Collectors and habitual fidgeters want a gear fidget spinner. They hold it at the centre between thumb and finger, flick the outside with the other hand, and watch. A plain spinner becomes dull once it is a blur, so this one needs a second, inner motion that the eye can follow: slower than the outside, turning the same way, and driven by gears that can be seen. Small parts round the outside should also turn when a finger flicks them one at a time.

It lives in pockets and on desks and is handled with damp hands, so it must not rust. It is sold for ages 14 and up. It has no motor or battery.

The maker is a small precision machine shop. Its smallest production end mill is 1.5 mm in diameter, and it will take on only one new gear cutter for this job.

| Target | Value |
|---|---|
| Made each year | 2,000 |
| Circle swept when spinning | 115 mm at most |
| Thickness over the finger pads | 36 mm at most |
| Mass | 170 g at most |
| Width of each finger pad, over its rim | 15 mm at least |
| Top of each pad above the spinning faces round it | 3 mm at least |
| Inner motion, for each turn of the outside | 0.6 to 0.85 turn, same way |
| Run after a hard flick, gears turning | 10 s at least |
| Pinch on the pads | 30 N, adding no drag to the spin |
| Thumb pressing the outside, along the axis | 100 N, nothing bent for good |

# The design

## What the hand asks of it

There are three load cases. The 30 N pinch lasts the whole spin, so it must pass from pad to pad without crossing a rolling ball. The flick is light. The hard case is a 100 N thumb on the outside, far from the centre.

A long run needs low friction and weight far from the axis. The slow inner motion needs a gear train with one member held still. The fingers already hold the centre.

## Which gear stands still

Take a sun, planets on a carrier, and a ring with three times the sun's teeth. With the sun held and the ring driven, the carrier makes 36 / (36 + 12) = 0.75 turn per turn of the ring, the same way. So the ring belongs to the flicked frame, the sun to the finger pads, and the carrier is the visible slow bar. Two opposite planets fit, as (12 + 36) / 2 is whole, and make a bar that looks unlike the three-armed frame.

## Fitting it inside 115 by 36 mm

The loose parts at the arm tips are gears like the planets. They mesh with nothing and act as flywheel weights.

| Choice | Option | Result |
|---|---|---|
| Member held | Carrier, with the sun as output | 3 turns backwards: fails |
| | **Sun, with the carrier as output** | 0.75 turn, same way |
| Tip gears | In the ring's plane, outside it | sweeps about 124 mm: fails |
| | Before and behind the carrier, clear of it in height | about 36.4 mm thick: fails |
| | **Before and behind the ring, outside the carrier's ends** | 102.8 mm and 32.4 mm |
| Module, 12 teeth | 2.0 | sweeps about 115.6 mm: fails |
| | 1.5 | 0.8 mm of brass between bearing seat and tooth root |
| | **1.75** | 2.0 mm there |
| Bearing | 608, 22 mm outside | needs a module over 2.3; sweeps about 132 mm: fails |
| | **R188, 12.7 mm outside** | fits |

The arm length follows: 27.1 mm to the carrier's end, 0.5 mm gap and 11.9 mm of gear give 39.5 mm from axis to tip post.

## Twelve teeth without weak roots

At a 20 degree pressure angle the hob undercuts gears below about 17 teeth. At 25 degrees the limit is 2 / sin²25° = 11.2, so 12 teeth stay whole. One hob cuts planets, tip gears and sun.

Planet tips are cut down to 23.8 mm, which leaves about 0.4 mm to the ring's rounded roots. The sun keeps full-depth teeth at 24.5 mm; this lifts its contact ratio from 1.09 to 1.20. Play is 0.16 mm at the sun and 0.20 mm at the ring. The ring's roots have a radius of about 0.86 mm, so the 1.5 mm end mill can cut them.

## Keeping the pinch off the balls

The front button presses on a column: frame inner ring, centre spacer, carrier inner ring, shim, sun, then a collar on the axle. That column locates frame and carrier. The back button seats on the axle's end, and the two back inner rings float 0.35 mm each way, to keep tolerances from preloading a bearing. Whether that is enough isn't shown: the lengths must be added up at their limits before release, with the ring's thickness, which has no tolerance set yet.

Spacers, shims and collars are 8.2 mm across, inside the 8.3 mm inner rings, so they touch nothing that turns past them.

## A cage for the thumb's push

Two 3 mm frame plates and the ring are tied by three posts. Each post has a collar behind the ring's lug, and each screw clamps its own side against it. Posts end inside the plates, short of the outer faces, so the screws grip the stack.

With the thumb over a post, a front arm taken alone as a cantilever sees 100 N × 26.5 mm at two rails of about 3.3 × 3 mm with chamfered edges: 2,650 / 9.4 = 280 MPa. That is about the yield of 6061-T6. The clamped posts resist turning of the arm's end and so take part of the moment, but the margin must be proved on a sample. The sum itself leaves none in that alloy, so the frame plates are made of 7075-T6, which yields near 500 MPa, about 1.8 times the sum; it costs more and stands sweat less well.

## Pieces and how they are made

At 2,000 a year, dies and moulds do not pay. Everything is cut from plate or bar, or bought.

| Piece | Count | Material | Process and what it asks |
|---|---|---|---|
| Frame plate | 2 | aluminium 7075-T6, anodised | water-jet blank, as a laser's heat can crack this alloy; machined like the carrier plate |
| Carrier plate | 2 | aluminium 6061-T6, anodised | laser-cut blank, machined; seat masked, window corners 1.2 mm |
| Ring gear | 1 | the same | laser-cut blank; teeth and lug holes milled in one set-up |
| Tip gear, planet | 8 | lead-free brass C69300 | turned, hobbed; hub below the tooth roots |
| Sun gear | 1 | lead-free brass C69300 | turned, hobbed with the same cutter |
| Axle, tip posts | 1 + 3 | stainless 303 | turned, tapped at both ends; axle knurled |
| Planet posts | 2 | stainless 303 | turned, tapped, socket broached |
| Spacers, centre spacer, shims | 3 + 1 + 12 | stainless 303 | turned and parted off; lengths to 0.05 mm |
| Buttons | 2 | stainless 303 | turned, dish faced second; nylon patch on the stud's thread |

C360 brass contains lead, and damp fingers pick it up from bare teeth, so all nine gears are cut from lead-free brass C69300, which costs more.

Brass puts weight where it counts. A gear of about 640 mm³ weighs 5.3 g, against 1.7 g in aluminium. With bearings, the six tip gears put about 45 g at 39.5 mm radius.

**Bought:** eight R188ZZ bearings for the gears, four flanged FR188ZZ for the plates, and eight M4 × 8 countersunk screws. The bearings are stainless, shielded and lightly oiled, because grease would shorten the spin. Their seats are 0.015 mm under size, so they are ordered with large radial play (MC5).

## Building it from the back

1. Press bearings into gears and plates by their outer rings, and the sun onto the axle up to its collar.
2. Build the carrier unit: rear plate, planet posts, shims, planets, axle with sun, shims, front plate, screws. Slip a shim on the axle's back end.
3. Load each tip post with its rear gear and shim, and screw it to the rear frame plate.
4. Insert the carrier unit, then lower the ring over the posts while turning the planets into mesh.
5. Add the three spacers and the centre spacer, front gears, shims, front plate and screws. All eight screws get thread lock.
6. Screw in the buttons by hand, against the drag of their nylon patches. They come off for cleaning.

## Check against the brief

| Target | Verdict |
|---|---|
| 2,000 a year | Met: no dies or moulds, and one new hob |
| Swept circle, 115 mm | Met: 2 × (39.5 + 11.9) = 102.8 mm |
| Thickness, 36 mm | Met: 32.4 mm |
| Mass, 170 g | Met: 140 to 150 g |
| Pad width, 15 mm | Met: 17.5 mm over the rim; 14.8 mm inside the bevel |
| Pad top, 3 mm | Met: 3.5 mm front, 3.9 mm back, at the rim of the dish |
| Inner motion, 0.6 to 0.85 | Met: 0.75, same way; the 23.8 mm planets show past the carrier's 12.2 mm wide ends |
| Run of 10 s | To be tested; friction in teeth and bearings is unknown |
| Pinch, 30 N | Met at the drawn sizes: it crosses no ball; about 3 MPa where the sun meets the collar. The sum of tolerances is open |
| Thumb, 100 N | To be tested: arms, ring between lugs, post joints and hub bearings; on the sum above, the arms see 280 MPa and yield near 500 MPa |
| Parts that spin singly | Met: six tip gears |
| No rust | To be tested: aluminium, brass and stainless only, but sweat can still spot the hardened bearing steel and the free-cutting 303, and pit 7075-T6 frame plates at their bare seats; bare brass will tarnish |

Weak spots, all still open:

- The thumb's moment loads the frame bearings sideways with about 3,950 / 21.5 = 184 N each. Pushed from behind, the front frame plate is held on its bearing only by the press fit until the back rings take up their float. The load must be checked against the bearing's static rating, and the fit pushed with 100 N on a sample; if it slips, the outer ring must be bonded in.
- The sun grips the axle over only 1.8 mm; the collar keeps it square, but hard flicks must show that it doesn't slip.
- The buttons have no thread lock and could work loose. A small child could choke on one, so each stud has a nylon patch, which must still be tested to hold through spinning and still unscrew by hand. The spinner must be marked for ages 14 and up.

Please don't release the spinner for sale until the tolerances have been added up, the bearing load has been checked, and the patch, sun grip, press fit, run, thumb and rust tests are passed.

design.py (build123d, millimetres) builds the pieces and their assembly, and ends with product, the parts list, where each made piece names the folder of its shop programs. Its other words: bodies: what moves as one, the first standing still; joins: how the copies of a body hold; joints: a tree, each at 0 in the pose drawn; lifted: off the floor for this move; couples: gears, screws, belts and cables; order: each copy with the way it comes from, and how far; show: about six seconds of the product at work; stands: false if it is held, hung or bolted down; planet: wheels on a carrier; yearly: how many are made in a year; spec: the ratings, loads, sizes and flows of such a product; tolerances: datums, sizes and fits that matter, by piece.

FILE: design.py
"""Planetary gear spinner: a three-armed frame with a ring gear drives two planets round a sun that the fingers hold."""
from math import acos, cos, degrees, pi, radians, sin, tan

from build123d import *


# Shielded ball bearings: R188ZZ in the gears, flanged FR188ZZ in the plates
bearing_bore, bearing_d, bearing_w = 6.35, 12.7, 4.762
flange_d, flange_w = 13.894, 1.143
inner_ring_d, shield_bore, shield_d, shield_sunk, ring_chamfer = 8.3, 8.5, 11.4, 0.3, 0.15
seat_d = bearing_d - 0.015  # the middle of N6: a light press fit on the R188
post_d = bearing_bore - 0.02  # slip fit in the R188

# Countersunk socket screw DIN 7991 M4 x 8
thread_d, thread_pitch, tap_drill, thread_chamfer = 4, 0.7, 3.3, 0.45
screw_l, head_d, head_h, key_af, key_mouth_d, key_depth = 8, 8, 2.3, 2.55, 3.2, 1.8  # the socket takes a 2.5 key
countersink_d = thread_d + 2 * head_h
head_rim = (countersink_d - head_d) / 2

# Gears: a pressure angle that leaves 12 teeth without undercut; the contact ratio is 1.2 at the sun and at the ring
module, pressure_angle, teeth, ring_teeth = 1.75, 25, 12, 36
backlash, ring_backlash = 0.08, 0.12  # off each tooth: 0.16 of play at the sun, 0.2 at the ring
orbit = module * teeth
gear_d, gear_w, hub_d, hub_z = 23.8, 2.5, 15, 2.2
shoulder_bore, shoulder_t = 11.5, 0.5  # stops the bearing's outer ring
root_fillet = 0.8  # left by the hob
sun_d, sun_bore = module * (teeth + 2), 7  # full-depth teeth, for that contact ratio
ring_d, ring_flank_d, ring_t, ring_tip_r = 75.5, 65.8, 3, 0.4
ring_bore = 60  # involute teeth, long enough for that contact ratio
lug_r, lug_blend, lug_bore = 6, 4, 6.4  # the play on the posts takes up the error of three hole patterns

# Frame and carrier plates
plate_t, edge, lead_in = 3, 0.3, 0.2
arms, arm_l, tip_r, waist_r, web_r, rail = 3, 39.5, 6.5, 8.5, 25, 2.9
planets, carrier_end_r, carrier_waist_r, carrier_rail = 2, 6.1, 8, 2.5
boss_r, eye_r, corner_r = 10, 6.8, 1.2  # the ends of the windows

# Spacers, shims and collars touch a bearing on its inner ring only
spacer_d, spacer_bore, spacer_l, shim_l = 8.2, 6.4, 2.25, 1

# Heights above the middle plane; the back mirrors the front
tip_gear_z = ring_t / 2 + spacer_l + bearing_w / 2
frame_z = tip_gear_z + bearing_w / 2 + shim_l
face_z = frame_z + plate_t
carrier_z = bearing_w / 2 + shim_l
carrier_face_z = carrier_z + plate_t
shoulder_z = bearing_w / 2 + shoulder_t

# Posts end short of their columns, so that the screws clamp
spigot = 1
mouth_d = 5.5  # clears the cone of the screw's head
tap_l, planet_tap_l, planet_drill_l = 9, 7.5, 8.7
tip_post_ends = (frame_z + spigot, -frame_z - spigot)
tip_collar = (-ring_t / 2, -ring_t / 2 - spacer_l)  # behind the ring: each screw clamps its own side against it
planet_post_z = carrier_z + spigot  # its tapped end; the other has a head like the screw's

# Axle. The front button clamps sun, shim, spacer and two inner rings against its collar, which locates frame and carrier.
# The back button seats on the axle's end; the two inner rings there float, so that no bearing is preloaded.
axle_short, end_play, axle_mouth_d = 0.6, 0.35, 4.4
button_z = frame_z - flange_w + bearing_w
axle_ends = (button_z - axle_short, -button_z - end_play)
centre_spacer_l = frame_z - carrier_z - bearing_w
sun_z = carrier_z - flange_w - shim_l - gear_w / 2
axle_collar = (sun_z - gear_w / 2, flange_w - carrier_z + end_play)
knurl_d, knurl_l = sun_bore + 0.02, 2.2  # before knurling: the straight crests rise 0.1 and cut into the sun

# Button
button_d, button_h, bevel_d, bevel_h = 17.5, 2.5, 14.8, 1
dish_d, dish_floor_d, dish_depth = 14.2, 12.6, 0.6
lip_h, stud_l, relief_d, relief_l = 0.4, 7, 3, 1.5

centre_z = ring_d / 2
frame_angle, carrier_angle = 101, 83.5
tip_gear_angles = (15, 4, 15, -1, -5, 3)


def polar(r, angle):
    return r * cos(radians(angle)), r * sin(radians(angle))


def flank(count, thickness, r):
    """The point at radius r on the flank of a tooth along +X: involute, and radial below the base circle."""
    pitch_r, alpha = module * count / 2, radians(pressure_angle)
    roll = acos(min(pitch_r * cos(alpha) / r, 1))
    return polar(r, degrees(thickness / 2 / pitch_r + tan(alpha) - alpha - tan(roll) + roll))


def corners(sketch, r):
    return [v for v in sketch.vertices() if abs(Vector(v).length - r) < 0.01]


def end_edges(part):
    heights = part.edges().group_by(Axis.Z)
    return heights[0] + heights[-1]


def both_sides(places, z):
    return [p * side * Pos(0, 0, z) for side in (Location(), Rot(180, 0, 0)) for p in places]


def gear_outline(tip_d):
    pitch_r = module * teeth / 2
    base_r, root_r = pitch_r * cos(radians(pressure_angle)), pitch_r - 1.25 * module
    base, pitch, tip = (flank(teeth, pi * module / 2 - backlash, r) for r in (base_r, pitch_r, tip_d / 2))
    with BuildSketch() as tooth:
        with BuildLine():
            Line((0, 0), base)
            ThreePointArc(base, pitch, tip)
            mirror(about=Plane.XZ)
            RadiusArc(tip, (tip[0], -tip[1]), tip_d / 2)
        make_face()
    with BuildSketch() as outline:
        Circle(root_r)
        with PolarLocations(0, teeth):
            add(tooth.sketch)
        fillet(corners(outline, root_r), root_fillet)
    return outline.sketch


def ring_opening():
    """The room inside the ring, with a round-bottomed tooth gap on +X."""
    mouth, pitch, end = (flank(ring_teeth, pi * module / 2 + ring_backlash, d / 2) for d in (ring_bore, module * ring_teeth, ring_flank_d))
    with BuildSketch() as gap:
        with BuildLine():
            Line((0, 0), mouth)
            side = ThreePointArc(mouth, pitch, end)
            mirror(about=Plane.XZ)
            TangentArc(end, (end[0], -end[1]), tangent=side % 1)
        make_face()
    with BuildSketch() as opening:
        Circle(ring_bore / 2)
        with PolarLocations(0, ring_teeth):
            add(gap.sketch)
        fillet(corners(opening, ring_bore / 2), ring_tip_r)
    return opening.sketch


def ring_outline():
    with BuildSketch() as outline:
        Circle(ring_d / 2)
        with PolarLocations(arm_l, arms):
            Circle(lug_r)
        fillet(corners(outline, ring_d / 2), lug_blend)
        add(ring_opening(), mode=Mode.SUBTRACT)
    return outline.sketch


def arm(length, root_r, end_r):
    """A tapered arm along +X with two round ends."""
    angle = degrees(acos((root_r - end_r) / length))
    (x0, y0), (x1, y1) = polar(root_r, angle), polar(end_r, angle)
    with BuildSketch() as sketch:
        with BuildLine():
            Line((x0, y0), (length + x1, y1))
            mirror(about=Plane.XZ)
            ThreePointArc((x0, y0), (-root_r, 0), (x0, -y0))
            ThreePointArc((length + x1, y1), (length + end_r, 0), (length + x1, -y1))
        make_face()
    return sketch.sketch


def window(length, root_r, end_r, rail_w):
    with BuildSketch() as sketch:
        add(arm(length, root_r - rail_w, end_r - rail_w))
        Circle(boss_r, mode=Mode.SUBTRACT)
        with Locations((length, 0)):
            Circle(eye_r, mode=Mode.SUBTRACT)
        fillet(sketch.vertices(), corner_r)
    return sketch.sketch


def frame_outline():
    with BuildSketch() as outline:
        with PolarLocations(0, arms):
            add(arm(arm_l, waist_r, tip_r))
        fillet(outline.vertices().sort_by_distance((0, 0, 0))[:arms], web_r)
        with PolarLocations(0, arms):
            add(window(arm_l, waist_r, tip_r, rail), mode=Mode.SUBTRACT)
    return outline.sketch


def carrier_outline():
    with BuildSketch() as outline:
        with PolarLocations(0, planets):
            add(arm(orbit, carrier_waist_r, carrier_end_r))
            add(window(orbit, carrier_waist_r, carrier_end_r, carrier_rail), mode=Mode.SUBTRACT)
    return outline.sketch


def plate(outline, post_r, posts):
    """A plate with a bearing seat in the middle; its outer face is on top."""
    with BuildPart() as part:
        extrude(outline, amount=plate_t)
        chamfer(part.faces().filter_by(Plane.XY).edges(), edge)
        Hole(seat_d / 2)
        chamfer(part.edges(Select.LAST).filter_by(GeomType.CIRCLE), lead_in)
        with Locations((0, 0, plate_t)), PolarLocations(post_r, posts):
            CounterSinkHole(bearing_bore / 2, countersink_d / 2, counter_sink_angle=90)
    return part.part


def make_frame_plate():
    return plate(frame_outline(), arm_l, arms)


def make_carrier_plate():
    return plate(carrier_outline(), orbit, planets)


def make_ring_gear():
    with BuildPart() as part:
        extrude(ring_outline(), amount=ring_t / 2, both=True)
        with PolarLocations(arm_l, arms):
            Hole(lug_bore / 2)
        chamfer(part.faces().filter_by(Plane.XY).edges(), lead_in)
    return part.part


def make_gear():
    """A tip gear or planet. Its bearing goes in from the top, down to the shoulder."""
    with BuildPart() as part:
        extrude(gear_outline(gear_d), amount=gear_w / 2, both=True)
        with BuildSketch(Plane.XY.offset(hub_z)):
            Circle(hub_d / 2)
        extrude(amount=-hub_z - shoulder_z)
        with Locations((0, 0, hub_z)):
            CounterBoreHole(shoulder_bore / 2, seat_d / 2, hub_z + bearing_w / 2)
        chamfer(end_edges(part), lead_in)
    return part.part


def make_sun_gear():
    with BuildPart() as part:
        extrude(gear_outline(sun_d), amount=gear_w / 2, both=True)
        Hole(sun_bore / 2)
        chamfer(part.edges(Select.LAST).filter_by(GeomType.CIRCLE), lead_in)
    return part.part


def post(ends, collar, mouth):
    """A sleeve for R188 bearings, with a collar, tapped M4 from both ends."""
    with BuildPart() as part:
        with BuildSketch(Plane.XY.offset(ends[0])):
            Circle(post_d / 2)
        extrude(amount=ends[1] - ends[0])
        chamfer(end_edges(part), lead_in)
        with BuildSketch(Plane.XY.offset(collar[0])):
            Circle(spacer_d / 2)
        extrude(amount=collar[1] - collar[0])
        Hole(tap_drill / 2)
        with Locations(Pos(0, 0, ends[0]), Pos(0, 0, ends[1]) * Rot(180, 0, 0)):
            CounterSinkHole(thread_d / 2, mouth / 2, tap_l, counter_sink_angle=90)
    return part.part


def make_tip_post():
    return post(tip_post_ends, tip_collar, mouth_d)


def make_axle():
    with BuildPart() as part:
        with BuildSketch(Plane.XY.offset(axle_collar[0])):
            Circle(knurl_d / 2)
        extrude(amount=knurl_l)
        chamfer(part.edges().sort_by(Axis.Z)[-1], lead_in)
        Hole(tap_drill / 2)
        add(post(axle_ends, axle_collar, axle_mouth_d))
    return part.part


def make_planet_post():
    """A countersunk sleeve nut for an R188: the carrier is too thin for a screw from each side."""
    with BuildPart() as part:
        with BuildSketch(Plane.XZ):
            rim_z = head_rim - carrier_face_z
            head = [(0, -carrier_face_z), (head_d / 2, -carrier_face_z), (head_d / 2, rim_z), (post_d / 2, rim_z + (head_d - post_d) / 2)]
            Polygon(*head, (post_d / 2, planet_post_z - lead_in), (post_d / 2 - lead_in, planet_post_z), (0, planet_post_z), align=None)
        revolve(axis=Axis.Z)
        with Locations((0, 0, planet_post_z)):
            Hole(tap_drill / 2, planet_drill_l)
            CounterSinkHole(thread_d / 2, mouth_d / 2, planet_tap_l, counter_sink_angle=90)
        with BuildSketch():
            RegularPolygon(key_af / 2, 6, major_radius=False)
        extrude(amount=-carrier_face_z, mode=Mode.SUBTRACT)
        with Locations(Rot(180, 0, 0) * Pos(0, 0, carrier_face_z)):
            CounterSinkHole(key_af / 4, key_mouth_d / 2, key_depth, counter_sink_angle=90)
    return part.part


def sleeve(d, bore, length, chamfer_l=0):
    with BuildPart() as part:
        Cylinder(d / 2, length)
        Hole(bore / 2)
        if chamfer_l:
            chamfer(end_edges(part), chamfer_l)
    return part.part


def make_spacer():
    return sleeve(spacer_d, spacer_bore, spacer_l)


def make_centre_spacer():
    return sleeve(spacer_d, spacer_bore, centre_spacer_l)


def make_shim():
    return sleeve(spacer_d, spacer_bore, shim_l)


def make_button():
    top = lip_h + button_h
    with BuildPart() as part:
        with BuildSketch(Plane.XZ):
            stud = [(0, -stud_l), (thread_d / 2 - thread_chamfer, -stud_l), (thread_d / 2, thread_chamfer - stud_l), (thread_d / 2, -relief_l), (relief_d / 2, -relief_l), (relief_d / 2, 0)]
            lip = [(spacer_d / 2, 0), (spacer_d / 2, lip_h)]
            rim = [(button_d / 2 - edge, lip_h), (button_d / 2, lip_h + edge), (button_d / 2, top - bevel_h), (bevel_d / 2, top)]
            dish = [(dish_d / 2, top), (dish_floor_d / 2, top - dish_depth), (0, top - dish_depth)]
            Polygon(*stud, *lip, *rim, *dish, align=None)
        revolve(axis=Axis.Z)
    return part.part


def make_screw():
    with BuildPart() as part:
        with BuildSketch(Plane.XZ):
            shank = [(0, -screw_l), (thread_d / 2 - thread_chamfer, -screw_l), (thread_d / 2, thread_chamfer - screw_l), (thread_d / 2, -head_h)]
            Polygon(*shank, (head_d / 2, -head_rim), (head_d / 2, 0), (0, 0), align=None)
        revolve(axis=Axis.Z)
        with BuildSketch():
            RegularPolygon(key_af / 2, 6, major_radius=False)
        extrude(amount=-key_depth, mode=Mode.SUBTRACT)
        CounterSinkHole(key_af / 4, key_mouth_d / 2, key_depth, counter_sink_angle=90)
    return part.part


def make_inner_ring():
    return sleeve(inner_ring_d, bearing_bore, bearing_w, ring_chamfer)


def make_outer_ring():
    with BuildPart() as part:
        add(sleeve(bearing_d, shield_d, bearing_w, ring_chamfer))
        add(sleeve(shield_d, shield_bore, bearing_w - 2 * shield_sunk))
    return part.part


def make_flanged_outer_ring():
    with BuildPart() as part:
        add(make_outer_ring())
        with BuildSketch(Plane.XY.offset(-bearing_w / 2)):
            Circle(flange_d / 2)
            Circle(bearing_d / 2 - ring_chamfer, mode=Mode.SUBTRACT)
        extrude(amount=flange_w)
    return part.part


# Places. Copies are numbered front side first.
centre = Pos(0, 0, centre_z) * Rot(90, 0, 0)
frame, carrier = centre * Rot(0, 0, frame_angle), centre * Rot(0, 0, carrier_angle)
tips = [frame * p for p in PolarLocations(arm_l, arms)]
pins = [carrier * p for p in PolarLocations(orbit, planets)]
mesh_angle = (frame_angle - carrier_angle) * ring_teeth / teeth
gears = [p * Rot(0, 0, a) for p, a in zip(both_sides(tips, tip_gear_z), tip_gear_angles)] + [p * Rot(0, 0, mesh_angle) for p in pins]
frame_plates, carrier_plates = both_sides([frame], frame_z), both_sides([carrier], carrier_z)
flanged = [p * Pos(0, 0, bearing_w / 2 - flange_w) for p in carrier_plates + frame_plates]  # flanges on the plates' inner faces
between_z = frame_z - flange_w - centre_spacer_l / 2
shims = both_sides(tips, frame_z - shim_l / 2) + both_sides(pins, carrier_z - shim_l / 2) + [centre * Pos(0, 0, z) for z in (sun_z + (gear_w + shim_l) / 2, -between_z)]
buttons = [centre * Pos(0, 0, button_z), centre * Pos(0, 0, axle_ends[1]) * Rot(180, 0, 0)]


def copies(piece, places):
    return [p * piece for p in places]


if __name__ == "__main__":
    assembly = Compound(children=[
        *copies(make_frame_plate(), frame_plates),  # Frame plate
        *copies(make_carrier_plate(), carrier_plates),  # Carrier plate
        frame * make_ring_gear(),  # Ring gear-1
        *copies(make_gear(), gears),  # Gear
        carrier * Pos(0, 0, sun_z) * Rot(0, 0, 180 / teeth - mesh_angle) * make_sun_gear(),  # Sun gear-1
        centre * make_axle(),  # Axle-1
        *copies(make_tip_post(), tips),  # Tip post
        *copies(make_planet_post(), pins),  # Planet post
        *copies(make_spacer(), [p * Pos(0, 0, (ring_t + spacer_l) / 2) for p in tips]),  # Spacer
        centre * Pos(0, 0, between_z) * make_centre_spacer(),  # Centre spacer-1
        *copies(make_shim(), shims),  # Shim
        *copies(make_button(), buttons),  # Button
        *copies(make_screw(), both_sides(tips, face_z) + [p * Pos(0, 0, carrier_face_z) for p in pins]),  # Screw
        *copies(make_inner_ring(), gears),  # Bearing inner ring
        *copies(make_outer_ring(), gears),  # Bearing outer ring
        *copies(make_inner_ring(), flanged),  # Flanged bearing inner ring
        *copies(make_flanged_outer_ring(), flanged),  # Flanged bearing outer ring
    ])

FRONT, BACK = [0, -1, 0], [0, 1, 0]
INNER, OUTER = "Bearing inner ring", "Bearing outer ring"
F_INNER, F_OUTER = "Flanged bearing inner ring", "Flanged bearing outer ring"
plates = ["Carrier plate-1", "Carrier plate-2", "Frame plate-1", "Frame plate-2"]  # of flanged bearings 1 to 4


def named(piece, *numbers):
    return [f"{piece}-{n}" for n in numbers]


def put(names, side=FRONT):
    return {"put": names, "from": side, "travel": 40}


def with_bearing(host, rings, n, side):
    """On the bench, the bearing is pressed home by its outer ring."""
    return {"group": f"{host} with bearing", "steps": [{"put": [host]}, put([f"{ring}-{n}" for ring in rings], side)]}


def fit(piece, *numbers, side=FRONT):
    return [put([f"@{name} with bearing"], side) for name in named(piece, *numbers)]


def hinge(name, on, place):
    return {"name": name, "type": "hinge", "on": on, "moves": name, "at": list(place.position), "axis": FRONT}


def thread(male, z0, z1):
    return {"male": male, "d": thread_d, "pitch": thread_pitch, "from": [0, 0, z0], "to": [0, 0, z1]}


def aluminium(folder, alloy="6061-T6"):
    return {"folder": folder, "material": f"aluminium {alloy}", "finish": "anodised aluminium"}


def brass(folder):
    return {"folder": folder, "material": "brass C69300", "finish": "brass"}  # lead-free: fingers touch the teeth


def stainless(folder, *threads):
    return {"folder": folder, "material": "stainless steel 303", "finish": "stainless steel", "threads": list(threads)}


def both_ends(ends):
    return [thread(False, ends[0], ends[0] - tap_l), thread(False, ends[1], ends[1] + tap_l)]


def held_to(datum, *faces):
    """Lengths that decide whether the screws clamp and the floating rings stay free. Each face is (radius, height)."""
    return {"datums": [[0, *datum]], "features": [{"at": [0, *face], "place": 0.05} for face in faces]}


def post_lengths(ends, collar):
    return held_to((ring_face_r, collar[0]), (ring_face_r, collar[1]), *((post_face_r, z) for z in ends))


ring_face_r, post_face_r = spacer_d / 2 - lead_in, (post_d + mouth_d) / 4 - lead_in / 2
bearing = {"bought": "ball bearing R188ZZ 6.35 x 12.7 x 4.762, radial play MC5, lightly oiled", "material": "stainless steel 420", "finish": "stainless steel"}
flanged_bearing = {**bearing, "bought": "flanged ball bearing FR188ZZ 6.35 x 12.7 x 4.762, radial play MC5, lightly oiled"}
gear_bodies = [f"tip gear {n}" for n in range(1, 7)] + ["planet 1", "planet 2"]

product = {
    "name": "Planetary gear fidget spinner",
    "yearly": 2000,
    "pieces": {
        "Frame plate": aluminium("frame_plate", "7075-T6"),  # for a thumb on an arm's tip
        "Carrier plate": aluminium("carrier_plate"),
        "Ring gear": aluminium("ring_gear"),
        "Gear": brass("gear"),
        "Sun gear": brass("sun_gear"),
        "Axle": stainless("axle", *both_ends(axle_ends)),
        "Tip post": stainless("tip_post", *both_ends(tip_post_ends)),
        "Planet post": stainless("planet_post", thread(False, planet_post_z, planet_post_z - planet_tap_l)),
        "Spacer": stainless("spacer"),
        "Centre spacer": stainless("centre_spacer"),
        "Shim": stainless("shim"),
        "Button": stainless("button", thread(True, -relief_l, -stud_l)),  # nylon patch on the thread; finger-tight: it unscrews for cleaning
        "Screw": {"bought": "DIN 7991 M4x8 countersunk socket screw, A2, thread lock", "material": "stainless steel 304", "finish": "stainless steel", "grams": 0.9, "threads": [thread(True, -head_h, -screw_l)]},
        INNER: {**bearing, "grams": 0.7},
        OUTER: {**bearing, "grams": 1.4},
        F_INNER: {**flanged_bearing, "grams": 0.7},
        F_OUTER: {**flanged_bearing, "grams": 1.6},
    },
    "bodies": {
        "axle": ["Axle-1", "Sun gear-1", "Centre spacer-1", *named("Button", 1, 2), *named("Shim", 11, 12), *named(F_INNER, 1, 2, 3, 4)],
        "frame": ["Ring gear-1", *named("Frame plate", 1, 2), *named("Tip post", 1, 2, 3), *named("Spacer", 1, 2, 3), *named(F_OUTER, 3, 4),
                  *(name for piece in ("Shim", "Screw", INNER) for name in named(piece, 1, 2, 3, 4, 5, 6))],
        "carrier": [*named("Carrier plate", 1, 2), *named("Planet post", 1, 2), *named(F_OUTER, 1, 2), *named(INNER, 7, 8),
                    *named("Shim", 7, 8, 9, 10), *named("Screw", 7, 8)],
        **{body: [f"Gear-{n}", f"{OUTER}-{n}"] for n, body in enumerate(gear_bodies, 1)},
    },
    "joins": [
        ["Sun gear-1", "Axle-1", "press"],
        *([f"{OUTER}-{n}", f"Gear-{n}", "press"] for n in range(1, 9)),
        *([f"{F_OUTER}-{n}", host, "press"] for n, host in enumerate(plates, 1)),
    ],
    "joints": [
        {**hinge("frame", "axle", centre), "lifted": True},  # it is picked up to be spun
        hinge("carrier", "axle", centre),
        *(hinge(body, "frame" if "tip" in body else "carrier", place) for body, place in zip(gear_bodies, gears)),
    ],
    "couples": [  # each planet meshes with both the ring and the sun; Gear-8's mesh with the ring is not listed
        {"follows": "carrier", "drive": "frame", "ratio": ring_teeth / (ring_teeth + teeth), "between": ["Gear-7", "Ring gear-1"], "planet": True},
        {"follows": "planet 1", "drive": "carrier", "ratio": 1, "between": ["Gear-7", "Sun gear-1"], "planet": True},
        {"follows": "planet 2", "drive": "carrier", "ratio": 1, "between": ["Gear-8", "Sun gear-1"], "planet": True},
    ],
    "order": [
        *(with_bearing(f"Gear-{n}", (INNER, OUTER), n, BACK if n in (4, 5, 6) else FRONT) for n in range(1, 9)),
        *(with_bearing(host, (F_INNER, F_OUTER), n, BACK if n % 2 else FRONT) for n, host in enumerate(plates, 1)),
        {"group": "sun on axle", "steps": [{"put": ["Axle-1"]}, put(["Sun gear-1"])]},
        {"group": "carrier unit", "steps": [
            *fit("Carrier plate", 2),
            put(named("Planet post", 1, 2), BACK),
            put(named("Shim", 9, 10)),
            *fit("Gear", 7, 8),
            put(["@sun on axle"]),
            put(named("Shim", 7, 8, 11)),
            *fit("Carrier plate", 1),
            put(named("Screw", 7, 8)),
            put(["Shim-12"], BACK),
        ]},
        *({"group": f"post {n}", "steps": [{"put": [f"Tip post-{n}"]}, *fit("Gear", n + 3, side=BACK), put([f"Shim-{n + 3}"], BACK)]} for n in (1, 2, 3)),
        *fit("Frame plate", 2),
        *(put([f"@post {n}"]) for n in (1, 2, 3)),
        put(named("Screw", 4, 5, 6), BACK),
        put(["@carrier unit"]),
        put(["Ring gear-1"]),
        put([*named("Spacer", 1, 2, 3), "Centre spacer-1"]),
        *fit("Gear", 1, 2, 3),
        put(named("Shim", 1, 2, 3)),
        *fit("Frame plate", 1),
        put(named("Screw", 1, 2, 3)),
        put(["Button-2"], BACK),
        put(["Button-1"]),
    ],
    "show": [
        {"move": {body: 360 for body in gear_bodies[:6]}, "seconds": 1.5},
        {"move": {"frame": 1440}, "seconds": 5, "steady": True},
    ],
    "stands": False,  # held by the buttons, between thumb and finger

    "tolerances": {
        **{name: held_to((ring_face_r, w / 2), (ring_face_r, -w / 2)) for name, w in (("Spacer", spacer_l), ("Centre spacer", centre_spacer_l), ("Shim", shim_l), ("Sun gear", gear_w))},
        "Tip post": post_lengths(tip_post_ends, tip_collar),
        "Axle": post_lengths(axle_ends, axle_collar),
        "Planet post": held_to((post_face_r, -carrier_face_z), (post_face_r, planet_post_z)),
        **{name: {"features": [{"at": [0, 0, plate_t / 2], "d": seat_d, "size": "JS6"}]} for name in ("Gear", "Frame plate", "Carrier plate")},
    },

    "spec": {
        "grams": 149,
        "work": [{"drive": "frame", "by": "finger", "out": "carrier", "travel": 270}],
        "loads": [
            {"on": "Button-1", "newtons": 30, "way": BACK},  # the pinch
            {"on": "Frame plate-1", "newtons": 100, "way": BACK, "at": list((tips[0] * Pos(0, 0, face_z)).position)},  # a thumb on an arm's tip
            {"on": "Ring gear-1", "newtons": 100, "way": BACK, "at": list((frame * Pos(-(ring_d + ring_flank_d) / 4, 0, ring_t / 2)).position)},  # a thumb between two lugs
        ],
    },
}
